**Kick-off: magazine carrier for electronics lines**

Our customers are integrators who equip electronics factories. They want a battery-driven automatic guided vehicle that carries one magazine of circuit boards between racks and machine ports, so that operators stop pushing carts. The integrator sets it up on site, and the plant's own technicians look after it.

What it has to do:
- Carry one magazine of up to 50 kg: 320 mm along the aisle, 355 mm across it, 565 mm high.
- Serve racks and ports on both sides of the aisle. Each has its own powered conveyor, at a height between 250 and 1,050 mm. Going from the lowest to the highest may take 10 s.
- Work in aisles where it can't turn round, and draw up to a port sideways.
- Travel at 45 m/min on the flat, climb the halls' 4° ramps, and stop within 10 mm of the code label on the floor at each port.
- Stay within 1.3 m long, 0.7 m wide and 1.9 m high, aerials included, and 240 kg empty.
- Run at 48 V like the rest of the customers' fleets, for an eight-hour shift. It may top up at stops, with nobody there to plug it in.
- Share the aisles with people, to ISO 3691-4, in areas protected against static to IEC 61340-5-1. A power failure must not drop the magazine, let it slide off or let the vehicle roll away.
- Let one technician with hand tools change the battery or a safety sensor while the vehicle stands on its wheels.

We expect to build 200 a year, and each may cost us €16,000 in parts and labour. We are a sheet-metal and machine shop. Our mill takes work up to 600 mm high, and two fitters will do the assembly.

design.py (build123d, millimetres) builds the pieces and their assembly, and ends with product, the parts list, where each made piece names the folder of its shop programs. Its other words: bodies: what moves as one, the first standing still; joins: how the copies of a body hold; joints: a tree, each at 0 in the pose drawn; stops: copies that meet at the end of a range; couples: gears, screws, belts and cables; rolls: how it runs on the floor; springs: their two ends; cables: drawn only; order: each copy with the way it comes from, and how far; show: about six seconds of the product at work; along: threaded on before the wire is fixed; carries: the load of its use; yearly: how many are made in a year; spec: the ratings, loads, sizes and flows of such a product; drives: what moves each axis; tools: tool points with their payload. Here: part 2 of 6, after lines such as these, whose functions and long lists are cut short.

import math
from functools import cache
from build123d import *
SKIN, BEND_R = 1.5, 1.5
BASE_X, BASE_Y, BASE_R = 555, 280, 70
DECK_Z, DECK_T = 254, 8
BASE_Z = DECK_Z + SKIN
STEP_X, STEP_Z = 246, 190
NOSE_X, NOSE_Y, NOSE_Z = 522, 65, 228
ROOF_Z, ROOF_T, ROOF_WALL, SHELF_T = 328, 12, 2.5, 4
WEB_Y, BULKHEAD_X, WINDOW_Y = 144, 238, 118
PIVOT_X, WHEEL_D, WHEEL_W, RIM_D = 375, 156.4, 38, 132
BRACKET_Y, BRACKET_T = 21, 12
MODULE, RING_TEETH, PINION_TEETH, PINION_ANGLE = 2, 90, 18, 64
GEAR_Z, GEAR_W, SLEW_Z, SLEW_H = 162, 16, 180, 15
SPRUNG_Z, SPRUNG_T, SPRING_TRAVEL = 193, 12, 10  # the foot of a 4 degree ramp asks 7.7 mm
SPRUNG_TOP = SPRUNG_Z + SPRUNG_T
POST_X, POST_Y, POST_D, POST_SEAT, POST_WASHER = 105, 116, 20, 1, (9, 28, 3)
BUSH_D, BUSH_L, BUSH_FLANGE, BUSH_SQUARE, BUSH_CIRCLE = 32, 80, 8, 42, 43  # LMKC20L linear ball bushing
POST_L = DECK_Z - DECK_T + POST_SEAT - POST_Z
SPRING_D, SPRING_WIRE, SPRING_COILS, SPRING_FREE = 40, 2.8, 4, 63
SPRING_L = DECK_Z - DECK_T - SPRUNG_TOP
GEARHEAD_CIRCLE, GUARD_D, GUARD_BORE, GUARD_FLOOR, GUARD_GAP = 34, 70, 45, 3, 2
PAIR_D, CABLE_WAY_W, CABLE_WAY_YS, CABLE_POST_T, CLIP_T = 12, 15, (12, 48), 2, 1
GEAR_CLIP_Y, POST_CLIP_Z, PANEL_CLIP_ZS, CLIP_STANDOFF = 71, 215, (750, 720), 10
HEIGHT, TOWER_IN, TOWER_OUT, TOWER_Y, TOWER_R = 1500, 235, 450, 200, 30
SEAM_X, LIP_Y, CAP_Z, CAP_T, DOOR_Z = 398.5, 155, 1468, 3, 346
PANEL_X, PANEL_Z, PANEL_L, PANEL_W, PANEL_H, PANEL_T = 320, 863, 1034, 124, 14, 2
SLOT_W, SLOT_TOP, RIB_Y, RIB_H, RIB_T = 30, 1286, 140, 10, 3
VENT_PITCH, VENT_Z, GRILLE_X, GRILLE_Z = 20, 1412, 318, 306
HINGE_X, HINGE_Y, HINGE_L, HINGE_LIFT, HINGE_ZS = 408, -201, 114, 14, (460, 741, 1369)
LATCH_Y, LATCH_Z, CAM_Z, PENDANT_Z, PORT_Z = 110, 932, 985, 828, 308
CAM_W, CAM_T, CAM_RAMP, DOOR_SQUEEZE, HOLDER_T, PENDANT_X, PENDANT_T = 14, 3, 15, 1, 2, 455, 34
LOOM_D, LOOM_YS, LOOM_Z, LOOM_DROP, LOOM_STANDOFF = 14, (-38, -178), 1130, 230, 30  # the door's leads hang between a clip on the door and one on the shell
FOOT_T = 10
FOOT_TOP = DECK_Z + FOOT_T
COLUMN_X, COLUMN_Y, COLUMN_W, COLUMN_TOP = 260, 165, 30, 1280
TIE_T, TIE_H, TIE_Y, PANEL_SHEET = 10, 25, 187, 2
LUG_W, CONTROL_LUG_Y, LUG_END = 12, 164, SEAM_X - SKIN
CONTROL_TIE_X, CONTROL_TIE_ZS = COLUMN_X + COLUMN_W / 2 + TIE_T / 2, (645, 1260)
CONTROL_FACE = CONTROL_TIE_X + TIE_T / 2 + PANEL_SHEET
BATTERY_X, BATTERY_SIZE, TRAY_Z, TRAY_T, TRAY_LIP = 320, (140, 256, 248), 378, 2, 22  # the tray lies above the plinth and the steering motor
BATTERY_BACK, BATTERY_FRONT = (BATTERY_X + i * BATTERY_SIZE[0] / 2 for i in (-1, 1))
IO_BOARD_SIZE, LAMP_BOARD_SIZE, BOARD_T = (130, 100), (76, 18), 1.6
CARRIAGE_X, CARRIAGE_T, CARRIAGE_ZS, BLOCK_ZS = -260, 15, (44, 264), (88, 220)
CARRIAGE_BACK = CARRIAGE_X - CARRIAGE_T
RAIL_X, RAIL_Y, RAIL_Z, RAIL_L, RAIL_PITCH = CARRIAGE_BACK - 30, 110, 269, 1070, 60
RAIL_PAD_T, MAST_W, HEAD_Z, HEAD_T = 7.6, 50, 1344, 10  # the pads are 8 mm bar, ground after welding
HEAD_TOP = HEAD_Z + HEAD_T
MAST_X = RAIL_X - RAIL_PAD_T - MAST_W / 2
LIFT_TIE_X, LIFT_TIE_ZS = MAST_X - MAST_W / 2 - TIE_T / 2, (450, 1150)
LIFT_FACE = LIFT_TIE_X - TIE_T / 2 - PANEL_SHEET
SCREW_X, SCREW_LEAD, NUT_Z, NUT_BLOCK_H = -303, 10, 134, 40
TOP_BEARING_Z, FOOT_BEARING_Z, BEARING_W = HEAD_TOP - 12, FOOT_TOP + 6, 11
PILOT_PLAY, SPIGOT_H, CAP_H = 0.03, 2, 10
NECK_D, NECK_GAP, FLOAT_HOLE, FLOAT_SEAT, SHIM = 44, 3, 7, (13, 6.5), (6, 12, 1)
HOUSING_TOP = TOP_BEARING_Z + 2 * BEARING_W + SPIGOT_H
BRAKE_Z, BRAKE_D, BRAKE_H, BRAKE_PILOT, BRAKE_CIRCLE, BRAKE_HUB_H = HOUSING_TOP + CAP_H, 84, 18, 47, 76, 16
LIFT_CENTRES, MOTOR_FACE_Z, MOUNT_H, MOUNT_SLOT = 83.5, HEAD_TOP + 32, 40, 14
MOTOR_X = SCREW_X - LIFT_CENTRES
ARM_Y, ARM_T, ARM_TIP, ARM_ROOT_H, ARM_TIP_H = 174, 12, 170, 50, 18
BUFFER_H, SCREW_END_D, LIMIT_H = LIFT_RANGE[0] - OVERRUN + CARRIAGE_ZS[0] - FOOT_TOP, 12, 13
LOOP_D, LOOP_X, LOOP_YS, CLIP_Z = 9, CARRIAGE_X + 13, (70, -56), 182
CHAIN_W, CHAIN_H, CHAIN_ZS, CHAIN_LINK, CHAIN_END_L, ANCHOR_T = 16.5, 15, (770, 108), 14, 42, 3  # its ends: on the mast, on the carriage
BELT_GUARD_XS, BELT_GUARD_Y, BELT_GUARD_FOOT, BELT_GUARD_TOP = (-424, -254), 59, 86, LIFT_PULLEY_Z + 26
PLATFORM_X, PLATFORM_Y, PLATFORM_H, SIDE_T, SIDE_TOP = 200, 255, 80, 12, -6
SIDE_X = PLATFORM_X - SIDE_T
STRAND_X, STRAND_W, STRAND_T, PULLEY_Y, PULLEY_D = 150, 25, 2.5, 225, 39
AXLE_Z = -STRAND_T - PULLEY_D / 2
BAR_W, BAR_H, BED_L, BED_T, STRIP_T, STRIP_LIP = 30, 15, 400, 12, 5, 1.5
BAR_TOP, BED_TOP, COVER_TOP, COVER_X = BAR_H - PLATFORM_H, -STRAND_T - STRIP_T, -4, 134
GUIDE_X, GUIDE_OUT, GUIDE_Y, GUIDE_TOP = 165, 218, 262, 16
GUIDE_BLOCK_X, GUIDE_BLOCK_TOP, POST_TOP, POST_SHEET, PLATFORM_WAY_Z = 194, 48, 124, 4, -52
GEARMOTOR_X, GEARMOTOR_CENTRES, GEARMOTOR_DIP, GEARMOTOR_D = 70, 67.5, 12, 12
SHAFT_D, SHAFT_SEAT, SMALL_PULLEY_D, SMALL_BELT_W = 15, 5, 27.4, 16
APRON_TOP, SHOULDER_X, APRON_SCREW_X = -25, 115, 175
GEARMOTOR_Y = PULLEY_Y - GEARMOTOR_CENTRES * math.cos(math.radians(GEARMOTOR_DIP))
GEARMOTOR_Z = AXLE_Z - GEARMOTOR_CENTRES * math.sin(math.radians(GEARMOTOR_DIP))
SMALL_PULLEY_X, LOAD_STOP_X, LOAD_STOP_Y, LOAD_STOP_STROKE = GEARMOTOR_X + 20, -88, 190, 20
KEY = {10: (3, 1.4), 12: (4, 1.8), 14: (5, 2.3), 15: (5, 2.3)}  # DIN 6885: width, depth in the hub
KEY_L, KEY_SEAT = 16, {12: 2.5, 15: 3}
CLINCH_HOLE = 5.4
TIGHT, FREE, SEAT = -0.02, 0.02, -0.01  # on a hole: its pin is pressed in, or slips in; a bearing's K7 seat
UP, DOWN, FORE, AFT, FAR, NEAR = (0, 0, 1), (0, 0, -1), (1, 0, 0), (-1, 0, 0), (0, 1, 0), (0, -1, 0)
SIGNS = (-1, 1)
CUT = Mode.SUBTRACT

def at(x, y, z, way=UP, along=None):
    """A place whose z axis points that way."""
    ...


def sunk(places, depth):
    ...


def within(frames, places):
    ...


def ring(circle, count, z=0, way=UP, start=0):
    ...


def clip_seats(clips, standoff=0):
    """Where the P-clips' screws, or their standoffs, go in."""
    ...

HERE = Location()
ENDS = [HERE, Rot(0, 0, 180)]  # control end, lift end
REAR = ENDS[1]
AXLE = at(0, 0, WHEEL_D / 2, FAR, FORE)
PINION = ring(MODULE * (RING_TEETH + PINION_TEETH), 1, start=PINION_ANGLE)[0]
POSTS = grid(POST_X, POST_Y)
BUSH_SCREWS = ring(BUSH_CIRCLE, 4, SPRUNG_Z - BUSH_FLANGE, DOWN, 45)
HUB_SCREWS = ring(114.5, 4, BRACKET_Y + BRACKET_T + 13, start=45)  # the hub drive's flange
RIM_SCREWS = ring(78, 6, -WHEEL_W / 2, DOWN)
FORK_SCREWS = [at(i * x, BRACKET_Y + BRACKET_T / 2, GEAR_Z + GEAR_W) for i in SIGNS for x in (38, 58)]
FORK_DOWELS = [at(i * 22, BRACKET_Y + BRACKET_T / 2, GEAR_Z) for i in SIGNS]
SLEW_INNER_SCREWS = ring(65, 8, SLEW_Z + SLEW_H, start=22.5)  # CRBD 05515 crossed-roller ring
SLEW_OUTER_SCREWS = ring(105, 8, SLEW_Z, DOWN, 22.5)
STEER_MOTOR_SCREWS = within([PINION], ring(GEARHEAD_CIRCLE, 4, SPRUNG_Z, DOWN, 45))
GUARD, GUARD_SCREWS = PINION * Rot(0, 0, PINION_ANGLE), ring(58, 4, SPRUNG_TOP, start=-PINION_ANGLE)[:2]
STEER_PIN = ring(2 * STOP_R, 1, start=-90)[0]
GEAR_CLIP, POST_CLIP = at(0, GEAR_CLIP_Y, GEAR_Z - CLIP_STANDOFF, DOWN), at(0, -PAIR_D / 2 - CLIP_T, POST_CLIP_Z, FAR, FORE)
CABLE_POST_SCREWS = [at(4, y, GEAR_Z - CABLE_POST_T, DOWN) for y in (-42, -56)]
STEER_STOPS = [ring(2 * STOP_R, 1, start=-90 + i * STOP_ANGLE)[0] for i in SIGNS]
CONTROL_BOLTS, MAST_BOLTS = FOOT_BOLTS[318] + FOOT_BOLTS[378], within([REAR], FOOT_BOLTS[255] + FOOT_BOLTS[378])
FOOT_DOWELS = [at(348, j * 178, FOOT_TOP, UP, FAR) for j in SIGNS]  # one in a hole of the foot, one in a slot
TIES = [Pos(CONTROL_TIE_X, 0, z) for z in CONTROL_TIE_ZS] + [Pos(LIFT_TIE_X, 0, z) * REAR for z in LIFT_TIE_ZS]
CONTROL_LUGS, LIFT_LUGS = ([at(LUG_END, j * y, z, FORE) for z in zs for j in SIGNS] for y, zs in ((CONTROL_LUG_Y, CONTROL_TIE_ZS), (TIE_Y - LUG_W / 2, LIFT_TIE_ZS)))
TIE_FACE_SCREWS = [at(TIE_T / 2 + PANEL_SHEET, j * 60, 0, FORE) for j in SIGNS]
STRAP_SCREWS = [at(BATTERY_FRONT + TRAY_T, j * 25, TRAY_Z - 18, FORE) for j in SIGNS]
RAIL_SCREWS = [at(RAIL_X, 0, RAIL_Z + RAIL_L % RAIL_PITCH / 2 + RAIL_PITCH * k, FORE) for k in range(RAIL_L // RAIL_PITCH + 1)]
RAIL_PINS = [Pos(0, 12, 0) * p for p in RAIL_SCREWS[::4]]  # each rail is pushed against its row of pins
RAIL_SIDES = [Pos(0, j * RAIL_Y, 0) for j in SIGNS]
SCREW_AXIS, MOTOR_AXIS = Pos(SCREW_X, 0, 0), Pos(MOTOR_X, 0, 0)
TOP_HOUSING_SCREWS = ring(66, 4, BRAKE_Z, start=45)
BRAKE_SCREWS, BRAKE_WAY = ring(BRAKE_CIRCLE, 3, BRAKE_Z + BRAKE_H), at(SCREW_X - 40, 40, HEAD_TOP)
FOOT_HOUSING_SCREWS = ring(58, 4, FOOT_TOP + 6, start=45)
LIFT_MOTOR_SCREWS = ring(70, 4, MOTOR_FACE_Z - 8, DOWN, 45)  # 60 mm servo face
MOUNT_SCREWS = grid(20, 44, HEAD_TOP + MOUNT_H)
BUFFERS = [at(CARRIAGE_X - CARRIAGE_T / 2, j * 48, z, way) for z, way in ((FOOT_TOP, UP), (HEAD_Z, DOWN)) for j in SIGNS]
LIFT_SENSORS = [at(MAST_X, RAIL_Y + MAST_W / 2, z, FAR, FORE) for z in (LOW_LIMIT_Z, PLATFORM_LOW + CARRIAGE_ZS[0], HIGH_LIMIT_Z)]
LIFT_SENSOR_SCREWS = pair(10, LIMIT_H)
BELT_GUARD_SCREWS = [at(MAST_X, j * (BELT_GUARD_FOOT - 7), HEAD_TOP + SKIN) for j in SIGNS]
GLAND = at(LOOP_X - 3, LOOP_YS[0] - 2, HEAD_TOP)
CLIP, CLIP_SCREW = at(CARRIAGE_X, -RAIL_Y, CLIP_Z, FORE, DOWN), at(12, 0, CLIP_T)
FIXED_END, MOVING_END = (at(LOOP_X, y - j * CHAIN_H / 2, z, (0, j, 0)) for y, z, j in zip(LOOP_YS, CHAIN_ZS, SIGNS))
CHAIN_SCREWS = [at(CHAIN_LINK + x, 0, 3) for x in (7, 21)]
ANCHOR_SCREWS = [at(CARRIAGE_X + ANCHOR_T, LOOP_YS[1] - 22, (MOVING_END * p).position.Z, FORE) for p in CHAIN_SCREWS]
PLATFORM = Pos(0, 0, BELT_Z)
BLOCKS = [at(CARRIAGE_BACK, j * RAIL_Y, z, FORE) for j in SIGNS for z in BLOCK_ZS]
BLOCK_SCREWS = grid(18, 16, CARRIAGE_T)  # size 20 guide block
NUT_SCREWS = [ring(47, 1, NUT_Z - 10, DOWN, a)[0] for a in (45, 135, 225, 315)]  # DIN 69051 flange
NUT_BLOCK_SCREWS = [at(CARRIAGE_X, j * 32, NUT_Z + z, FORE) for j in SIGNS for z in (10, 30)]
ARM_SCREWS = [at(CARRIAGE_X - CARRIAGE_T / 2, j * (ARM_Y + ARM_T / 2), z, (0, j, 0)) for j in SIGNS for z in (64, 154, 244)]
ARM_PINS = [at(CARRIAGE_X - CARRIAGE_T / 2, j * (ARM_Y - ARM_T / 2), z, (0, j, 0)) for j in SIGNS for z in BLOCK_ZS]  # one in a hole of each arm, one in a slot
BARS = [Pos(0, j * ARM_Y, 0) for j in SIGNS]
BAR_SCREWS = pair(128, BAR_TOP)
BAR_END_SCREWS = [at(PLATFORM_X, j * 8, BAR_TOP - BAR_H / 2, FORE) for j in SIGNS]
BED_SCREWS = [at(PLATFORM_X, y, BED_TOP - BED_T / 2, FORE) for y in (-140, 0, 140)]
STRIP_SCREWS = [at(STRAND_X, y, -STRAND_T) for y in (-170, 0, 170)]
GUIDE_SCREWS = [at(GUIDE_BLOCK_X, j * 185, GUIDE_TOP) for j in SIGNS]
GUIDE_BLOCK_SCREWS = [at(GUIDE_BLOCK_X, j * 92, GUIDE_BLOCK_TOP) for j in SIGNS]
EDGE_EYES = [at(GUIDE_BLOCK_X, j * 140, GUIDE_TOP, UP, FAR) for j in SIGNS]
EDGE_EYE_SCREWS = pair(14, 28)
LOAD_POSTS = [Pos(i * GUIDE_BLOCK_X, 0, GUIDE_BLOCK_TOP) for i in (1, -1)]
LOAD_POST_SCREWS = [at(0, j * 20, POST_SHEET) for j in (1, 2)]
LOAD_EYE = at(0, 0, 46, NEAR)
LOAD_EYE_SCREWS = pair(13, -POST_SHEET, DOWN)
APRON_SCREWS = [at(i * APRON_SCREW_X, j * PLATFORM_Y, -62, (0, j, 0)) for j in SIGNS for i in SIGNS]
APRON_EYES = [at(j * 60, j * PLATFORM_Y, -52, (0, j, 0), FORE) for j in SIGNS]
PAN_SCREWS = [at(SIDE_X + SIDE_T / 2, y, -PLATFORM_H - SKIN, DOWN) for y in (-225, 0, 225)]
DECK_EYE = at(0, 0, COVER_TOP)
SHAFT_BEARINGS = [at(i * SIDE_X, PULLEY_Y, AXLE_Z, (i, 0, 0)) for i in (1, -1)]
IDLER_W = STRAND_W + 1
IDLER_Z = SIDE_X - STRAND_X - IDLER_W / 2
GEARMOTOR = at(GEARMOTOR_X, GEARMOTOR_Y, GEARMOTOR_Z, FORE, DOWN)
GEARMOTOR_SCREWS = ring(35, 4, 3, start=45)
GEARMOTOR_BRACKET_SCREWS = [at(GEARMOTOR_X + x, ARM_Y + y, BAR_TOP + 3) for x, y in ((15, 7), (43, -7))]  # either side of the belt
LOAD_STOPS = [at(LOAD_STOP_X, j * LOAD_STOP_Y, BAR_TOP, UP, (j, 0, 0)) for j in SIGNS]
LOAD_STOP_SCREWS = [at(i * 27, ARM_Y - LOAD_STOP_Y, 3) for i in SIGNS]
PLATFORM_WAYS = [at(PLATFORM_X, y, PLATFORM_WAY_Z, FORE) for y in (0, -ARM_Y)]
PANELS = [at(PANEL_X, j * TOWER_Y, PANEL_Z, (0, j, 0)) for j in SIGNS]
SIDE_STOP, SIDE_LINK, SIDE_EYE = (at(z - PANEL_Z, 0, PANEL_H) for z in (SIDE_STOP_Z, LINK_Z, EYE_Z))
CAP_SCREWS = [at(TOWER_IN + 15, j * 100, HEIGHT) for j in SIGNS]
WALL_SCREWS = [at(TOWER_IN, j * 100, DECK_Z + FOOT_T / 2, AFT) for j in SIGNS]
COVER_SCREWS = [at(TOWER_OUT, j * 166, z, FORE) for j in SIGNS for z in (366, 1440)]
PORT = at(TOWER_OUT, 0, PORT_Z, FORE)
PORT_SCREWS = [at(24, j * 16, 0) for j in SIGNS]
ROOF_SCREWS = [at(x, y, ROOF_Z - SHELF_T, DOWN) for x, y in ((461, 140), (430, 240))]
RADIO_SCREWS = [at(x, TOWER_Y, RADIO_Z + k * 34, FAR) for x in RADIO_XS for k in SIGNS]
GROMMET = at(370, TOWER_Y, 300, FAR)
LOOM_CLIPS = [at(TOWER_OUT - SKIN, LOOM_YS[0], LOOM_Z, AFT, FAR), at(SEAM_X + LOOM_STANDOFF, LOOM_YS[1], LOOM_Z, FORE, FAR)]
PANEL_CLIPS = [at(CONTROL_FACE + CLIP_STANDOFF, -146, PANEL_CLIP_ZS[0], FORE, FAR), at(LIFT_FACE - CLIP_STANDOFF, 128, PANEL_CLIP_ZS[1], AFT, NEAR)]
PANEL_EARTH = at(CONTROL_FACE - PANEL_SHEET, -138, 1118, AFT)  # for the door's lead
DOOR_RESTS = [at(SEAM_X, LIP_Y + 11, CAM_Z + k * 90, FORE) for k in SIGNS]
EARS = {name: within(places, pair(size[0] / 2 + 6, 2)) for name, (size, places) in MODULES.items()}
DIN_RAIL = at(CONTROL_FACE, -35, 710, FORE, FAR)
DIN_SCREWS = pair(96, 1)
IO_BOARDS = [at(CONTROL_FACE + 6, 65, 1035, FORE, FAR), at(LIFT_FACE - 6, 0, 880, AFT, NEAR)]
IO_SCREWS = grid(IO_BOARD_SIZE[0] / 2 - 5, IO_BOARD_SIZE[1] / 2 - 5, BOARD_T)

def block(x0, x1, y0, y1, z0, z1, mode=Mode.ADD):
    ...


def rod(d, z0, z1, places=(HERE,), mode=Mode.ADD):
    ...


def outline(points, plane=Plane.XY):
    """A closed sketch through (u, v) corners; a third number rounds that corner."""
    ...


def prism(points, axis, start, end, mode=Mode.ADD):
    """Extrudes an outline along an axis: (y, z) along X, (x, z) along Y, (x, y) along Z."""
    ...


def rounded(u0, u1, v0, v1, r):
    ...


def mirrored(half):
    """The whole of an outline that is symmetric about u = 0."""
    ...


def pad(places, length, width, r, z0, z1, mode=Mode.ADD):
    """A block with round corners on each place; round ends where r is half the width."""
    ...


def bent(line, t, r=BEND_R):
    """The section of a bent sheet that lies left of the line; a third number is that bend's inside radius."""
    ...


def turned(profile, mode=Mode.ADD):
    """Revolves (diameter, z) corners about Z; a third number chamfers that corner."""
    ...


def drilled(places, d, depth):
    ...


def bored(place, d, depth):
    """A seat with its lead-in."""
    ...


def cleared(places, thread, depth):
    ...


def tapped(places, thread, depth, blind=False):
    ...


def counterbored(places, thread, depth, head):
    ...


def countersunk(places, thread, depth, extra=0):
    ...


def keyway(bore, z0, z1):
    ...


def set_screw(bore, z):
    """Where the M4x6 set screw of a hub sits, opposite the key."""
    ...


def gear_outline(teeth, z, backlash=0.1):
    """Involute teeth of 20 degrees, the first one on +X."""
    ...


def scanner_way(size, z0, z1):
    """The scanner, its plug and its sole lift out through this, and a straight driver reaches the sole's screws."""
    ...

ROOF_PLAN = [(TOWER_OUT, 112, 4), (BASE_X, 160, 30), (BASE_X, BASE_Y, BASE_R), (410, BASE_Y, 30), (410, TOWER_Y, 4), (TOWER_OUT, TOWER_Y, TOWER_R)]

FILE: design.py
def make_scanner_shelf():
    with BuildPart() as part:
        prism(ROOF_PLAN, "Z", ROOF_Z - SHELF_T, ROOF_Z)
        scanner_way(73, ROOF_Z - SHELF_T, ROOF_Z)
        cleared(ROOF_SCREWS, 3, SHELF_T)
    return part.part


def roof_body(inset):
    """The roof over a scanner, set in from its outside; its walls lean for the mould."""
    plan = outline(ROOF_PLAN, Plane.XY.offset(ROOF_Z))
    top = ROOF_Z + ROOF_T - inset
    with BuildPart() as part:
        extrude(offset(plan, -inset, mode=Mode.PRIVATE) if inset else plan, ROOF_T - inset, dir=UP, taper=0.6)
        prism([(TOWER_OUT + 15, top), (BASE_X, top - 7), (BASE_X, top)], "Y", 0, BASE_Y, CUT)
        fillet([e for e in part.edges() if e.bounding_box().min.Z > ROOF_Z + 1], 3.5 - inset)
    return part.part


def make_scanner_roof():
    with BuildPart() as part:
        add(roof_body(0))
        add(roof_body(ROOF_WALL), mode=CUT)
        for screw in ROOF_SCREWS:  # bosses
            with Locations((screw.position.X, screw.position.Y, ROOF_Z)):
                Cone(3, 3.2, ROOF_T - 1, align=(Align.CENTER, Align.CENTER, Align.MIN))
                Cone(1.2, 1.08, ROOF_T - 2, align=(Align.CENTER, Align.CENTER, Align.MIN), mode=CUT)
        fillet([e for e in part.edges().filter_by(GeomType.CIRCLE) if e.is_closed and e.radius > 3.1], 0.8)
    return part.part


# ---- Drive unit
def make_sprung_plate():
    with BuildPart() as part:
        pad([HERE], 2 * POST_X + BUSH_SQUARE + 4, 2 * POST_Y + BUSH_SQUARE + 4, 5, SPRUNG_Z, SPRUNG_TOP)
        rod(90, SPRUNG_Z, SPRUNG_TOP, mode=CUT)
        bored(at(0, 0, SPRUNG_Z, DOWN), 120.1, SLEW_Z + SLEW_H - SPRUNG_Z)  # pilot of the 120 mm slewing ring
        bored(PINION * Pos(0, 0, SPRUNG_TOP), 26.1, SPRUNG_T)  # pilot of the 42 mm gearhead
        rod(BUSH_D + 1, SPRUNG_Z, SPRUNG_TOP, POSTS, CUT)  # each bush finds its post before its screws are tightened
        tapped(within(POSTS, sunk(BUSH_SCREWS, BUSH_FLANGE)), 5, SPRUNG_T)
        rod(8 + TIGHT, SPRUNG_Z, SPRUNG_TOP, STEER_STOPS, CUT)
        tapped(sunk([STEER_PIN], -SPRUNG_TOP), 8, SPRUNG_T)  # M8x1 of the home sensor
        tapped(sunk(SLEW_OUTER_SCREWS, SLEW_H), 5, SPRUNG_T)
        cleared(STEER_MOTOR_SCREWS + within([GUARD], GUARD_SCREWS), 4, SPRUNG_T)
    return part.part


def make_post():
    with BuildPart() as part:
        turned([(0, 0), (POST_D, 0, 1), (POST_D, POST_L, 0.5), (0, POST_L)])
        tapped([at(0, 0, 0, DOWN), at(0, 0, POST_L)], 8, 16, blind=True)
    return part.part


def make_spring():
    with BuildPart() as part:
        rod(SPRING_D, 0, SPRING_L)
        rod(SPRING_D - 2 * SPRING_WIRE, 0, SPRING_L, mode=CUT)
    return part.part


def ring_gear_blank():
    top, tip = GEAR_Z + GEAR_W, MODULE * (RING_TEETH + 2)
    with BuildPart() as part:
        turned([(44, GEAR_Z, 1), (tip, GEAR_Z), (tip, top), (78, top), (78, SLEW_Z), (54.96, SLEW_Z), (54.96, SLEW_Z + 4, 0.5), (44, SLEW_Z + 4, 1)])  # spigot in the slewing ring's 55 bore
    return part.part


def make_ring_gear():
    inner, outer = CABLE_WAY_YS
    with BuildPart() as part:
        add(ring_gear_blank())
        extrude(gear_outline(RING_TEETH, GEAR_Z - 1), GEAR_W + 8, mode=Mode.INTERSECT)
        pad([at(0, (inner + outer) / 2, 0, UP, FAR)], outer - inner + CABLE_WAY_W, CABLE_WAY_W, CABLE_WAY_W / 2, GEAR_Z, SLEW_Z + 4, CUT)  # way for the traction cables
        tapped(sunk(CABLE_POST_SCREWS, CABLE_POST_T) + clip_seats([GEAR_CLIP], CLIP_STANDOFF), 4, 10, blind=True)
        tapped(sunk(SLEW_INNER_SCREWS, SLEW_H), 5, SLEW_Z - GEAR_Z)
        counterbored(FORK_SCREWS, 6, GEAR_W, 6.5)
        rod(6 + FREE, 0, SLEW_Z - GEAR_Z, FORK_DOWELS, CUT)
        rod(8 + TIGHT, GEAR_Z, GEAR_Z + GEAR_W, [STEER_PIN], CUT)
    return part.part


def cable_post_blank():
    face, under = POST_CLIP.position.Y, GEAR_Z - CABLE_POST_T
    with BuildPart() as part:  # rises through the ring gear and holds the traction cables on the steering axis
        prism(bent([(CABLE_POST_SCREWS[1].position.Y - 7, under), (face, under), (face, POST_CLIP_Z + 7)], CABLE_POST_T, CABLE_POST_T), "X", -10, 18)
        cleared(CABLE_POST_SCREWS, 4, CABLE_POST_T)
    return part.part


def make_cable_post():
    with BuildPart() as part:
        add(cable_post_blank())
        tapped(clip_seats([POST_CLIP]), 4, CABLE_POST_T)
    return part.part


PINION_HUB_Z = GEAR_Z + GEAR_W + 6


def pinion_blank():
    top, tip = GEAR_Z + GEAR_W, MODULE * (PINION_TEETH + 2)
    with BuildPart() as part:
        turned([(10, GEAR_Z, 0.3), (tip, GEAR_Z), (tip, top), (22, top), (22, top + 11, 0.5), (10, top + 11, 0.5)])
    return part.part


def make_pinion():
    with BuildPart() as part:
        add(pinion_blank())
        extrude(gear_outline(PINION_TEETH, GEAR_Z - 1), GEAR_W + 14, mode=Mode.INTERSECT)
        keyway(10, GEAR_Z, SPRUNG_Z)
        tapped([set_screw(10, PINION_HUB_Z)], 4, 8)
    return part.part


def make_pinion_guard():
    """Shuts the nip of the steering gears; the ring gear lies toward -X."""
    floor, centres = GEAR_Z - GUARD_GAP, MODULE * (RING_TEETH + PINION_TEETH) / 2
    with BuildPart() as part:
        rod(GUARD_D, floor - GUARD_FLOOR, SPRUNG_Z)
        block(-GUARD_D, -28, -GUARD_D, GUARD_D, floor - GUARD_FLOOR, SPRUNG_Z, CUT)
        rod(GUARD_BORE, floor, SPRUNG_Z, mode=CUT)
        rod(MODULE * (RING_TEETH + 2) + 2 * GUARD_GAP, floor, SPRUNG_Z, [Pos(-centres, 0, 0)], CUT)
        tapped(sunk(GUARD_SCREWS, SPRUNG_T), 4, 10, blind=True)
    return part.part


def make_wheel_bracket():
    radius, front = 66, BRACKET_Y + BRACKET_T
    with BuildPart() as part:
        prism(mirrored([(radius, WHEEL_D / 2), (radius, GEAR_Z), (10, GEAR_Z), (10, GEAR_Z - 17, 6)]), "Y", BRACKET_Y, front)
        rod(2 * radius, BRACKET_Y, front, [AXLE])
        bored(AXLE * Pos(0, 0, front), 96.04, BRACKET_T)  # the hub drive's 96 h7 pilot
        tapped(within([AXLE], sunk(HUB_SCREWS, 13)), 6, BRACKET_T)
        tapped(sunk(FORK_SCREWS, GEAR_W), 6, 13, blind=True)
        drilled(FORK_DOWELS, 6 + TIGHT, 10)
    return part.part


def make_wheel_rim():
    half = WHEEL_W / 2
    with BuildPart() as part:
        turned([(60.04, 3 - half), (62, 3 - half), (62, -half, 0.5), (RIM_D, -half, 1), (RIM_D, half, 1), (116, half, 1), (116, 2), (60.04, 2, 0.5)])
        counterbored(RIM_SCREWS, 5, half + 2, 5)
    return part.part


# ---- Lift
def foot_holes(bolts, dowels):
    cleared(bolts, 8, FOOT_T)
    drilled(dowels[:1], 8 + FREE, FOOT_T)
    pad(dowels[1:], 11, 8 + FREE, (8 + FREE) / 2, -FOOT_T, 0, CUT)


def make_mast_foot():
    half = [(-TOWER_IN - SKIN, 158), (-304, 158, 5), (-304, 192, 5), (-392, 192, 5), (-392, 62, 5), (-347, 62, 15)]
    with BuildPart() as part:
        prism(half + [(x, -y, *r) for x, y, *r in half[::-1]], "Z", DECK_Z, FOOT_TOP)
        rod(30, DECK_Z, FOOT_TOP, [SCREW_AXIS], CUT)  # the welding jig's mandrel holds this in line with the head plate
        rod(20, DECK_Z, FOOT_TOP, [p * Pos(MAST_X, 0, 0) for p in RAIL_SIDES], CUT)  # vents of the uprights
        foot_holes(MAST_BOLTS, within([REAR], FOOT_DOWELS))
        tapped(within([SCREW_AXIS], sunk(FOOT_HOUSING_SCREWS, 6)), 5, FOOT_T)
        tapped(BUFFERS[:2], 6, FOOT_T)
        tapped(within([REAR], sunk(WALL_SCREWS, SKIN)), 4, 9, blind=True)
    return part.part


def box_tube(width, wall, z0, z1, place):
    pad([place], width, width, 1.5 * wall, z0, z1)
    pad([place], width - 2 * wall, width - 2 * wall, wall / 2, z0, z1, CUT)


MAST_WALL, COLUMN_WALL = 3, 2


def make_mast_upright():
    with BuildPart() as part:
        box_tube(MAST_W, MAST_WALL, FOOT_TOP, HEAD_Z, Pos(MAST_X, 0, 0))
        tapped(within([RAIL_SIDES[0] * p for p in LIFT_SENSORS], sunk(LIFT_SENSOR_SCREWS, LIMIT_H)), 3, MAST_WALL)
    return part.part


def make_rail_pad():
    with BuildPart() as part:
        block(RAIL_X - RAIL_PAD_T, RAIL_X, -12.5, 17.5, RAIL_Z, RAIL_Z + RAIL_L)
        tapped(RAIL_SCREWS, 5, RAIL_PAD_T)
        drilled(RAIL_PINS, 4 + TIGHT, RAIL_PAD_T)
    return part.part


def head_plate_blank():
    back, side = MOTOR_X - 35, RAIL_Y + MAST_W / 2 + 6
    half = [(-TOWER_IN - 4, 12), (-TOWER_IN - 4, 86, 5), (RAIL_X - 2, 86, 5), (RAIL_X - 2, side, 5), (LIFT_TIE_X - 3, side, 5), (back, 58, 8), (back, 34), (MOTOR_X + 35, 34, 4)]
    with BuildPart() as part:
        prism([(SCREW_X, 12), *half, *[(x, -y, *r) for x, y, *r in half[::-1]], (SCREW_X, -12)], "Z", HEAD_Z, HEAD_TOP)  # the ball screw comes in through the slot
        rod(NECK_D + 2 * NECK_GAP, HEAD_Z, HEAD_TOP, [SCREW_AXIS], CUT)
        drilled([BRAKE_WAY], 10, HEAD_T)
    return part.part


def make_head_plate():
    with BuildPart() as part:
        add(head_plate_blank())
        tapped([GLAND], 16, HEAD_T)  # M16x1.5 gland
        tapped(sunk(BELT_GUARD_SCREWS, SKIN), 4, HEAD_T)
        tapped(within([SCREW_AXIS], sunk(TOP_HOUSING_SCREWS, BRAKE_Z - HEAD_TOP)), 5, HEAD_T)
        tapped(within([MOTOR_AXIS], sunk(MOUNT_SCREWS, MOUNT_H)) + BUFFERS[2:], 6, HEAD_T)
    return part.part


def make_tie_bar():
    with BuildPart() as part:
        Box(TIE_T, 2 * TIE_Y, TIE_H)
        tapped(sunk(TIE_FACE_SCREWS, PANEL_SHEET), 5, TIE_T)
    return part.part


def lug(tie_x):
    """Reaches from a tie bar to a shell's lip, whose screw lies behind the door or the rear cover."""
    with BuildPart() as part:
        block(-LUG_W / 2, LUG_W / 2, -LUG_W / 2, LUG_W / 2, tie_x + TIE_T / 2 - LUG_END, 0)
        tapped([HERE], 5, 12, blind=True)
    return part.part


def make_control_lug():
    return lug(CONTROL_TIE_X)


def make_lift_lug():
    return lug(-LIFT_TIE_X)


def make_chain_guide():
    flange, web = LOOP_X - CHAIN_W / 2 - 0.25, FIXED_END.position.Y
    with BuildPart() as part:  # keeps the energy chain and its cable off the carriage
        prism(bent([(flange, web - 17), (flange, web), (LOOP_X + 8, web)], SKIN), "Z", FOOT_TOP, HEAD_Z)
        block(flange - SKIN, flange + BEND_R, web - 17, web + SKIN, HEAD_Z - 20, HEAD_Z, CUT)
        drilled(within([FIXED_END], sunk(CHAIN_SCREWS, 3)), CLINCH_HOLE, SKIN)
    return part.part


def chain_anchor_blank():
    face, z = MOVING_END.position.Y, MOVING_END.position.Z
    with BuildPart() as part:
        prism(bent([(LOOP_X + 8, face), (CARRIAGE_X, face), (CARRIAGE_X, face - 22)], ANCHOR_T, ANCHOR_T), "Z", z + CHAIN_LINK, z + CHAIN_END_L)
        cleared(ANCHOR_SCREWS, 4, ANCHOR_T)
    return part.part


def make_chain_anchor():
    with BuildPart() as part:
        add(chain_anchor_blank())
        tapped(within([MOVING_END], sunk(CHAIN_SCREWS, 3)), 4, ANCHOR_T)
    return part.part


def make_top_housing():
    under = HEAD_TOP + SHIM[2]
    with BuildPart() as part:  # seat of two 7202 bearings
        turned([(30, TOP_BEARING_Z - 4), (NECK_D, TOP_BEARING_Z - 4, 1), (NECK_D, under), (80, under), (80, HOUSING_TOP, 0.5), (35, HOUSING_TOP, 0.5), (35, TOP_BEARING_Z), (30, TOP_BEARING_Z)])
        drilled(sunk(TOP_HOUSING_SCREWS, CAP_H), FLOAT_HOLE, HOUSING_TOP - under)
    return part.part


def make_bearing_cap():
    low, high, seat, pilot = HOUSING_TOP - SPIGOT_H, BRAKE_Z + SPIGOT_H, 35 - PILOT_PLAY, BRAKE_PILOT - PILOT_PLAY
    with BuildPart() as part:  # clamps the outer rings, and centres and carries the brake
        turned([(30, low), (seat, low, 0.3), (seat, HOUSING_TOP), (BRAKE_D + 4, HOUSING_TOP, 0.5), (BRAKE_D + 4, BRAKE_Z, 0.5), (pilot, BRAKE_Z), (pilot, high, 0.5), (30, high, 0.5)])
        drilled(TOP_HOUSING_SCREWS, FLOAT_HOLE, CAP_H)
        drilled(TOP_HOUSING_SCREWS, *FLOAT_SEAT)
        tapped(sunk(BRAKE_SCREWS, BRAKE_H), 4, CAP_H)
    return part.part


def make_spacer():
    with BuildPart() as part:
        turned([(15.1, 0), (21, 0), (21, 8, 0.3), (15.1, 8, 0.3)])
    return part.part


def make_foot_housing():
    top, under = FOOT_BEARING_Z + BEARING_W + 1, FOOT_TOP + SHIM[2]
    with BuildPart() as part:  # the 6202 floats in this seat
        turned([(30, under), (70, under, 0.5), (70, FOOT_TOP + 6, 0.5), (46, FOOT_TOP + 6), (46, top, 0.5), (35, top, 0.5), (35, FOOT_BEARING_Z - 1), (30, FOOT_BEARING_Z - 1)])
        drilled(FOOT_HOUSING_SCREWS, FLOAT_HOLE, 6)
    return part.part


def make_motor_mount():
    with BuildPart() as part:
        pad([HERE], 68, 110, 5, HEAD_TOP, HEAD_TOP + MOUNT_H)
        block(-34, 34, -33, 33, HEAD_TOP, MOTOR_FACE_Z, CUT)
        bored(at(0, 0, MOTOR_FACE_Z, DOWN), 50.1, MOUNT_H)  # pilot of the 60 mm servo
        tapped(sunk(LIFT_MOTOR_SCREWS, 8), 5, MOUNT_H)
        pad(MOUNT_SCREWS, MOUNT_SLOT, 6.6, 3.3, -MOUNT_H, 0, CUT)  # slots for the belt's tension
    return part.part


def make_belt_guard():
    (back, front), side, foot = BELT_GUARD_XS, BELT_GUARD_Y, HEAD_TOP + SKIN
    with BuildPart() as part:  # keeps a hand in the arm slots from the lift belt
        prism(bent(mirrored([(BELT_GUARD_FOOT, foot), (side, foot), (side, BELT_GUARD_TOP)]), SKIN), "X", back + 5, front - 11)
        prism(bent([(front, foot + 1), (front, BELT_GUARD_TOP), (back, BELT_GUARD_TOP), (back, HEAD_TOP + MOUNT_H + 1)], SKIN), "Y", 5 - side, side - 5)
        cleared(BELT_GUARD_SCREWS, 4, SKIN)
    return part.part


def make_carriage_plate():
    side = ARM_Y - ARM_T / 2
    with BuildPart() as part:
        block(CARRIAGE_BACK, CARRIAGE_X, -side, side, *CARRIAGE_ZS)
        for z in (CARRIAGE_ZS[0] + 50, CARRIAGE_ZS[1] - 50):
            pad([at(CARRIAGE_BACK, 0, z, FORE, FAR)], 130, 50, 25, 0, CARRIAGE_T, CUT)
        cleared(within(BLOCKS, BLOCK_SCREWS), 5, CARRIAGE_T)
        cleared(NUT_BLOCK_SCREWS, 6, CARRIAGE_T)
        tapped(clip_seats([CLIP]) + sunk(ANCHOR_SCREWS, ANCHOR_T), 4, CARRIAGE_T)
        tapped(sunk(ARM_SCREWS, ARM_T), 8, 21, blind=True)
        drilled(ARM_PINS, 6 + TIGHT, 12)
    return part.part


def make_nut_block():
    with BuildPart() as part:
        block(SCREW_X - 26, CARRIAGE_BACK, -40, 40, NUT_Z, NUT_Z + NUT_BLOCK_H)
        bored(at(SCREW_X, 0, NUT_Z, DOWN), 36.1, NUT_BLOCK_H)  # pilot of the 2010 ball nut
        tapped(within([SCREW_AXIS], sunk(NUT_SCREWS, 10)), 6, 13, blind=True)
        tapped(sunk(NUT_BLOCK_SCREWS, CARRIAGE_T), 6, 13, blind=True)
    return part.part


def make_arm():
    front, back, top = CARRIAGE_X + 6, CARRIAGE_X - 36, -PLATFORM_H
    with BuildPart() as part:
        prism([(back, top - ARM_ROOT_H, 20), (-PLATFORM_X, top - ARM_ROOT_H), (ARM_TIP, top - ARM_TIP_H, 5), (ARM_TIP, top), (front, top, 8), (front, CARRIAGE_ZS[1], 8), (back + 10, CARRIAGE_ZS[1], 8), (back, CARRIAGE_ZS[0])], "Y", -ARM_T / 2, ARM_T / 2)
        cleared([BARS[0] * p for p in ARM_SCREWS[3:]], 8, ARM_T)
        rod(6 + FREE, 0, ARM_T, [BARS[0] * ARM_PINS[2]], CUT)
        pad([BARS[0] * ARM_PINS[3]], 9, 6 + FREE, (6 + FREE) / 2, 0, ARM_T, CUT)
        tapped(sunk(BAR_SCREWS, BAR_H), 6, 14, blind=True)
    return part.part


# ---- Platform
def side_plate():
    end = PLATFORM_Y - SKIN - 0.5
    with BuildPart() as part:
        block(SIDE_X, PLATFORM_X, -end, end, -PLATFORM_H, SIDE_TOP)
        bored(SHAFT_BEARINGS[0] * Rot(180, 0, 0), 24 + SEAT, SHAFT_SEAT)  # seat of a 6802 bearing
        rod(21, 0, SIDE_T, SHAFT_BEARINGS[:1], CUT)  # a drift pushes the bearing out through here
        pad([at(SIDE_X, -PULLEY_Y, AXLE_Z, FORE, FAR)], 14, 6.6, 3.3, 0, SIDE_T, CUT)  # slot for the belt's tension
        drilled(PLATFORM_WAYS, 16, SIDE_T)  # cable ways
        counterbored(within(BARS, BAR_END_SCREWS), 5, SIDE_T, 5)
        counterbored(BED_SCREWS, 4, SIDE_T, 4)
        tapped(sunk(GUIDE_SCREWS, GUIDE_TOP - SIDE_TOP) + sunk(GUIDE_BLOCK_SCREWS, GUIDE_BLOCK_TOP - SIDE_TOP), 5, 12, blind=True)
        tapped(sunk(PAN_SCREWS, SKIN), 4, 10, blind=True)
    return part.part


def make_front_side_plate():
    with BuildPart() as part:
        add(side_plate())
    return part.part


def make_rear_side_plate():
    with BuildPart() as part:
        add(side_plate())
        mirror(about=Plane.YZ, mode=Mode.REPLACE)
    return part.part


def make_cross_bar():
    """Both bars have all holes."""
    mounts = sunk(within([BARS[0] * LOAD_STOPS[1]], LOAD_STOP_SCREWS), 3) + sunk([BARS[1] * PLATFORM.inverse() * p for p in EARS["Junction box"]], 2)
    with BuildPart() as part:
        block(-SIDE_X, SIDE_X, -BAR_W / 2, BAR_W / 2, -PLATFORM_H, BAR_TOP)
        cleared(BAR_SCREWS, 6, BAR_H)
        tapped(mounts, 4, BAR_H)
        tapped(sunk(within(BARS[:1], GEARMOTOR_BRACKET_SCREWS), 3), 5, BAR_H)
        tapped(within(ENDS, sunk(BAR_END_SCREWS, SIDE_T)), 5, 12, blind=True)
    return part.part


def make_belt_bed():
    with BuildPart() as part:
        block(SIDE_X - 50, SIDE_X, -BED_L / 2, BED_L / 2, BED_TOP - BED_T, BED_TOP)
        tapped(sunk(BED_SCREWS, SIDE_T), 4, 11, blind=True)
        tapped(sunk(STRIP_SCREWS, STRIP_T), 4, BED_T)
    return part.part

def make_wear_strip():
    inner, outer = STRAND_X - IDLER_W / 2, STRAND_X + IDLER_W / 2
    with BuildPart() as part:  # its lips keep the belt on track
        block(inner - STRIP_LIP, outer + STRIP_LIP, -BED_L / 2, BED_L / 2, BED_TOP, STRIP_LIP - STRAND_T)
        block(inner, outer, -BED_L / 2, BED_L / 2, -STRAND_T, 0, CUT)
        countersunk(STRIP_SCREWS, 4, STRIP_T, 0.5)
    return part.part


SHAFT_L, SHAFT_CHAMFER, SHAFT_GROUND = 2 * (SIDE_X + SHAFT_SEAT), 0.25, SHAFT_D - FREE  # it slips into its bearings, so a side plate comes off by hand
SLEEVE_X = STRAND_X + STRAND_W / 2 + 1
KEY_ZS = (STRAND_X, -STRAND_X, SMALL_PULLEY_X + SMALL_BELT_W / 2)
KEYS = [at(SHAFT_D / 2 - KEY_SEAT[SHAFT_D], 0, z, FORE) for z in KEY_ZS]


def make_drive_shaft():
    with BuildPart() as part:
        turned([(0, -SHAFT_L / 2), (SHAFT_GROUND, -SHAFT_L / 2, SHAFT_CHAMFER), (SHAFT_GROUND, SHAFT_L / 2, SHAFT_CHAMFER), (0, SHAFT_L / 2)])
        pad(KEYS, KEY_L, KEY[SHAFT_D][0], KEY[SHAFT_D][0] / 2, 0, 5, CUT)
    return part.part


def make_shaft_sleeve():
    length = SIDE_X - SLEEVE_X - 0.2
    with BuildPart() as part:  # between a pulley and an inner ring it locates the shaft
        turned([(SHAFT_D + 0.1, 0), (17.8, 0, 0.2), (17.8, length, 0.2), (SHAFT_D + 0.1, length)])
    return part.part


def make_idler_pin():
    end, d = IDLER_Z + IDLER_W, 10 - FREE
    with BuildPart() as part:  # slips into its bearings; groove for a DIN 6799 clip
        turned([(0, 0), (18, 0, 0.3), (18, IDLER_Z - 1), (12.5, IDLER_Z - 1), (12.5, IDLER_Z), (d, IDLER_Z), (d, end), (8, end), (8, end + 1.1), (d, end + 1.1), (d, end + 3, 0.5), (0, end + 3)])
        tapped([at(0, 0, 0, DOWN)], 6, 12, blind=True)
    return part.part


def make_idler():
    seat = 19 + SEAT
    with BuildPart() as part:  # seats of two 6800 bearings
        turned([(seat, 0, 0.3), (PULLEY_D, 0, 0.5), (PULLEY_D, IDLER_W, 0.5), (seat, IDLER_W, 0.3), (seat, IDLER_W - 5), (16.5, IDLER_W - 5), (16.5, 5), (seat, 5)])
    return part.part


def make_gearmotor_bracket():
    with BuildPart() as part:
        prism(bent([(GEARMOTOR_X, GEARMOTOR_Z + 24), (GEARMOTOR_X, BAR_TOP), (GEARMOTOR_X + 51, BAR_TOP)], 3, 3), "Y", GEARMOTOR_Y - 24, ARM_Y + 17)
        rod(22.3, 0, 3, [GEARMOTOR], CUT)
        cleared(within([GEARMOTOR], GEARMOTOR_SCREWS), 4, 3)
        pad([p * Rot(0, 0, 90) for p in GEARMOTOR_BRACKET_SCREWS], 11, 5.5, 2.75, -3, 0, CUT)  # slots for the belt's tension
    return part.part


def make_platform_cover():
    bend_y, bend_z = PLATFORM_Y - SKIN - BEND_R, COVER_TOP - SKIN - BEND_R
    apron = [(PLATFORM_X, -PLATFORM_H, 3), (PLATFORM_X, APRON_TOP, 3), (COVER_X + 3, APRON_TOP), (SHOULDER_X, bend_z)]
    with BuildPart() as part:
        prism(bent([(PLATFORM_Y, -PLATFORM_H), (PLATFORM_Y, COVER_TOP), (-PLATFORM_Y, COVER_TOP), (-PLATFORM_Y, -PLATFORM_H)], SKIN), "X", -SHOULDER_X, SHOULDER_X)
        prism(mirrored([(SHOULDER_X, -bend_y), (COVER_X, 14 - bend_y), (COVER_X, bend_y - 14), (SHOULDER_X, bend_y)]), "Z", COVER_TOP - SKIN, COVER_TOP)
        for i in SIGNS:
            block(i * (COVER_X - SKIN - BEND_R), i * COVER_X, -BED_L / 2, BED_L / 2, COVER_TOP - SKIN, COVER_TOP, CUT)
        prism(bent([(COVER_X, COVER_TOP - 12), (COVER_X, COVER_TOP), (-COVER_X, COVER_TOP), (-COVER_X, COVER_TOP - 12)], SKIN), "Y", 2 - BED_L / 2, BED_L / 2 - 2)  # stiffening edges
        for j in SIGNS:
            prism(mirrored(apron), "Y", j * PLATFORM_Y, j * (PLATFORM_Y - SKIN))
            pad([at(j * 120, j * PLATFORM_Y, -42, (0, j, 0))], 26, 10, 5, -SKIN, 0, CUT)
            drilled([at(-j * 127, j * PLATFORM_Y, -53, (0, j, 0))], 7, SKIN)
        pad(APRON_EYES, 26.2, 9.2, 1, -SKIN, 0, CUT)
        cleared(APRON_SCREWS, 4, SKIN)
        drilled([DECK_EYE], 12.3, SKIN)
        rod(12, COVER_TOP - SKIN - BAR_TOP, COVER_TOP - BAR_TOP, LOAD_STOPS, CUT)
    return part.part


def make_belly_pan():
    under, tab, top = -PLATFORM_H - SKIN, PLATFORM_Y - SKIN, APRON_SCREWS[0].position.Z + 8
    with BuildPart() as part:  # keeps fingers from the belts, and its four tabs take the aprons' screws
        pad([HERE], 2 * PLATFORM_X, 2 * (tab - SKIN - BEND_R), 3, under, -PLATFORM_H)
        for i in SIGNS:
            prism(bent([(-tab, top), (-tab, under), (tab, under), (tab, top)], SKIN), "X", i * APRON_SCREW_X - 11, i * APRON_SCREW_X + 11)
        pad(within(BARS, [Pos(ARM_TIP + 2 - PLATFORM_X, 0, 0)]), 2 * PLATFORM_X, ARM_T + 3, 2, under, -PLATFORM_H, CUT)
        cleared(within(ENDS, PAN_SCREWS), 4, SKIN)
        drilled(sunk(APRON_SCREWS, SKIN), CLINCH_HOLE, SKIN)
    return part.part


def make_guide():
    half = [(GUIDE_X, GUIDE_Y - 50), (GUIDE_X + 14, GUIDE_Y, 8), (GUIDE_OUT, GUIDE_Y, 20)]
    with BuildPart() as part:
        prism(half + [(x, -y, *r) for x, y, *r in half[::-1]], "Z", SIDE_TOP, GUIDE_TOP)
        counterbored(GUIDE_SCREWS, 5, GUIDE_TOP - SIDE_TOP, 6)
        cleared(sunk(GUIDE_BLOCK_SCREWS, GUIDE_BLOCK_TOP - GUIDE_TOP), 5, GUIDE_TOP - SIDE_TOP)
        tapped(within(EDGE_EYES, sunk(EDGE_EYE_SCREWS, 28)), 3, 10, blind=True)
    return part.part


def make_guide_block():
    with BuildPart() as part:
        block(GUIDE_BLOCK_X - 15, GUIDE_BLOCK_X + 15, -115, 115, GUIDE_TOP, GUIDE_BLOCK_TOP)
        pad([at(GUIDE_BLOCK_X - 15, 0, GUIDE_TOP + 17, FORE, FAR)], 140, 8, 4, 0, 8, CUT)
        counterbored(GUIDE_BLOCK_SCREWS, 5, GUIDE_BLOCK_TOP - GUIDE_TOP, 12)
        tapped([LOAD_POSTS[0] * Pos(0, j * p.position.Y, 0) for p in LOAD_POST_SCREWS for j in SIGNS], 4, 10, blind=True)
    return part.part


def make_sensor_post():
    with BuildPart() as part:
        prism(bent([(0, POST_TOP - GUIDE_BLOCK_TOP), (0, 0), (48, 0)], POST_SHEET, POST_SHEET), "X", -15, 15)
        cleared(LOAD_POST_SCREWS, 4, POST_SHEET)
        cleared(within([LOAD_EYE], LOAD_EYE_SCREWS), 3, POST_SHEET)
    return part.part


# ---- Control frame
def make_control_foot():
    half = [(TOWER_IN + 3, 192, 5), (392, 192, 5), (392, 62, 5), (356, 62, 8)]
    with BuildPart() as part:
        prism(half + [(x, -y, *r) for x, y, *r in half[::-1]], "Z", DECK_Z, FOOT_TOP)
        pad([Pos(297, 0, 0)], 86, 270, 20, DECK_Z, FOOT_TOP, CUT)
        rod(12, DECK_Z, FOOT_TOP, [Pos(COLUMN_X, j * COLUMN_Y, 0) for j in SIGNS], CUT)  # drains of the columns
        foot_holes(CONTROL_BOLTS, FOOT_DOWELS)
    return part.part


def make_column():
    with BuildPart() as part:
        box_tube(COLUMN_W, COLUMN_WALL, FOOT_TOP, COLUMN_TOP, Pos(COLUMN_X, 0, 0))
    return part.part


def make_battery_tray():
    back, front, under, top = BATTERY_BACK - TRAY_T, BATTERY_FRONT - TRAY_T, TRAY_Z - TRAY_T, TRAY_Z + 70
    guide, ear = BATTERY_SIZE[1] / 2 + 1 + TRAY_T, COLUMN_Y - COLUMN_W / 2
    with BuildPart() as part:  # its back wall is welded between the columns, and its two legs stand on the foot
        prism(bent([(back, top), (back, under), (front, under), (front, FOOT_TOP)], TRAY_T, TRAY_T), "Y", 2 * TRAY_T - guide, guide - 2 * TRAY_T)
        prism(bent([(-guide, under + TRAY_LIP), (-guide, under), (guide, under), (guide, under + TRAY_LIP)], TRAY_T, TRAY_T), "X", back + 12, front - 10)
        block(back, BATTERY_BACK, -ear, ear, TRAY_Z + 10, top)
        prism(mirrored([(90, FOOT_TOP), (90, TRAY_Z - 30, 10)]), "X", front, BATTERY_FRONT, CUT)  # the traction cables rise here
        pad([Pos(BATTERY_X, 0, 0)], 70, 170, 20, under, TRAY_Z, CUT)
        drilled(sunk(STRAP_SCREWS, TRAY_T), CLINCH_HOLE, TRAY_T)
    return part.part


def make_battery_strap():
    with BuildPart() as part:  # shuts the tray; without it the battery slides straight out through the doorway
        prism(rounded(-40, 40, TRAY_Z - 28, TRAY_Z + 60, 6), "X", BATTERY_FRONT, BATTERY_FRONT + TRAY_T)
        cleared(STRAP_SCREWS, 4, TRAY_T)
    return part.part


def ears_on(face):
    return [p for places in EARS.values() for p in sunk(places, 2) if abs(p.position.X - face) < 0.01]


CONTROL_FIXINGS = ears_on(CONTROL_FACE) + within([DIN_RAIL], sunk(DIN_SCREWS, 1)) + clip_seats(PANEL_CLIPS[:1], CLIP_STANDOFF)
LIFT_FIXINGS = ears_on(LIFT_FACE) + clip_seats(PANEL_CLIPS[1:], CLIP_STANDOFF)


def make_control_panel():
    with BuildPart() as part:
        prism(rounded(-148, 148, CONTROL_TIE_ZS[0] - 15, 1400, 6), "X", CONTROL_FACE - PANEL_SHEET, CONTROL_FACE)
        cleared(within(TIES[:2], TIE_FACE_SCREWS), 5, PANEL_SHEET)
        drilled(CONTROL_FIXINGS, CLINCH_HOLE, PANEL_SHEET)
        cleared([PANEL_EARTH], 4, PANEL_SHEET)
        drilled(within(IO_BOARDS[:1], sunk(IO_SCREWS, BOARD_T + 6)), 4.2, PANEL_SHEET)
    return part.part


def make_lift_panel():
    with BuildPart() as part:
        prism(rounded(-125, 125, LIFT_TIE_ZS[0] - 15, LIFT_TIE_ZS[1] + 15, 6), "X", LIFT_FACE, LIFT_FACE + PANEL_SHEET)
        pad([at(LIFT_FACE, 0, 720, FORE, FAR)], 150, 60, 30, 0, PANEL_SHEET, CUT)  # to grease the ball screw
        drilled(within(IO_BOARDS[1:], sunk(IO_SCREWS, BOARD_T + 6)), 4.2, PANEL_SHEET)
        cleared(within(TIES[2:], TIE_FACE_SCREWS), 5, PANEL_SHEET)
        drilled(LIFT_FIXINGS, CLINCH_HOLE, PANEL_SHEET)
    return part.part


def make_io_board():
    with BuildPart() as part:
        pad([HERE], *IO_BOARD_SIZE, 2, 0, BOARD_T)
        drilled(IO_SCREWS, 3.2, BOARD_T)
    return part.part


# ---- Tower covers
def tower_shell(lugs):
    """Inner wall, sides and lips of a tower, drawn at the control end."""
    top, flange = HEIGHT - CAP_T, TOWER_Y - 35
    with BuildPart() as part:
        prism(bent([(SEAM_X, LIP_Y), (SEAM_X, TOWER_Y), (TOWER_IN, TOWER_Y), (TOWER_IN, -TOWER_Y), (SEAM_X, -TOWER_Y), (SEAM_X, -LIP_Y)], SKIN), "Z", STEP_Z + 2, CAP_Z)
        block(STEP_X - 0.5, SEAM_X, -TOWER_Y, TOWER_Y, STEP_Z, BASE_Z, CUT)
        prism(mirrored([(TOWER_Y - 4, CAP_Z), (TOWER_Y - 4, top - 3.5, 23), (flange + 2, top - 3.5), (flange + 2, top - 5), (flange, top - 5)]), "X", TOWER_IN, TOWER_IN + SKIN)
        prism(bent([(TOWER_IN + 28, top), (TOWER_IN, top), (TOWER_IN, CAP_Z)], SKIN), "Y", -flange, flange)
        prism(rounded(-WINDOW_Y, WINDOW_Y, STEP_Z - 10, NOSE_Z, 2), "X", TOWER_IN, TOWER_IN + SKIN, CUT)
        rod(6.6, 0, SKIN, lugs, CUT)
        drilled(sunk(CAP_SCREWS, CAP_T), CLINCH_HOLE, SKIN)
    return part.part


def make_lift_shell():
    with BuildPart() as part:
        add(tower_shell(LIFT_LUGS))
        pad([at(TOWER_IN, j * ARM_Y, SLOT_TOP / 2, FORE) for j in SIGNS], SLOT_TOP, SLOT_W, SLOT_W / 2, 0, SKIN, CUT)
        block(TOWER_IN, TOWER_IN + SKIN, -ARM_Y, ARM_Y, STEP_Z, DECK_Z, CUT)  # the wall between the slots ends under its screws
        cleared(WALL_SCREWS, 4, SKIN)
        drilled(sunk(COVER_SCREWS, TOWER_OUT - SEAM_X), CLINCH_HOLE, SKIN)
    return part.part


def make_wall_rib():
    with BuildPart() as part:  # stiffens the wall between the slots
        block(-TOWER_IN - SKIN - RIB_H, -TOWER_IN - SKIN, -RIB_T / 2, RIB_T / 2, FOOT_TOP + 6, SLOT_TOP + 84)
    return part.part


def make_control_shell():
    vents = [at(PANEL_X + 4 + i * VENT_PITCH, j * TOWER_Y, VENT_Z + k * VENT_PITCH, (0, j, 0)) for j in SIGNS for i in range(-3, 4) for k in (-1, 0, 1)]
    grille = [HERE] + [p for k in range(1, 5) for p in ring(17 * k, 6 * k)]
    with BuildPart() as part:
        add(tower_shell(CONTROL_LUGS))
        drilled(vents, 6, SKIN)
        drilled(within([at(GRILLE_X, -TOWER_Y, GRILLE_Z, NEAR)], grille), 4.5, SKIN)
        drilled(sunk(within(PANELS, [SIDE_STOP, SIDE_EYE]), PANEL_H), 38, SKIN)  # a socket reaches the nuts behind the side panels
        pad(sunk(within(PANELS, [SIDE_LINK * Pos(15, 0, 0)]), PANEL_H), 68, 68, 5, -SKIN, 0, CUT)
        drilled(RADIO_SCREWS + DOOR_RESTS + clip_seats(LOOM_CLIPS[1:], LOOM_STANDOFF), CLINCH_HOLE, SKIN)
        drilled([GROMMET], 20, SKIN)
        block(SEAM_X - SKIN, SEAM_X, LIP_Y, LIP_Y + 24, CAM_Z + HINGE_LIFT - CAM_W / 2 - 2, CAM_Z + HINGE_LIFT + CAM_W / 2, CUT)  # lets the cam by as the door is hung
    return part.part


def outer_wall(start, z0, z1):
    r = TOWER_R - SKIN
    prism(bent([(start, -TOWER_Y), (TOWER_OUT, -TOWER_Y, r), (TOWER_OUT, TOWER_Y, r), (start, TOWER_Y)], SKIN), "Z", z0, z1)


def make_plinth():
    with BuildPart() as part:
        outer_wall(SEAM_X - 0.4, BASE_Z, DOOR_Z - 2)  # butts on the shell's bend
        pad([PORT], 22, 30, 2, -SKIN, 0, CUT)
        cleared(within([PORT], PORT_SCREWS), 4, SKIN)
    return part.part
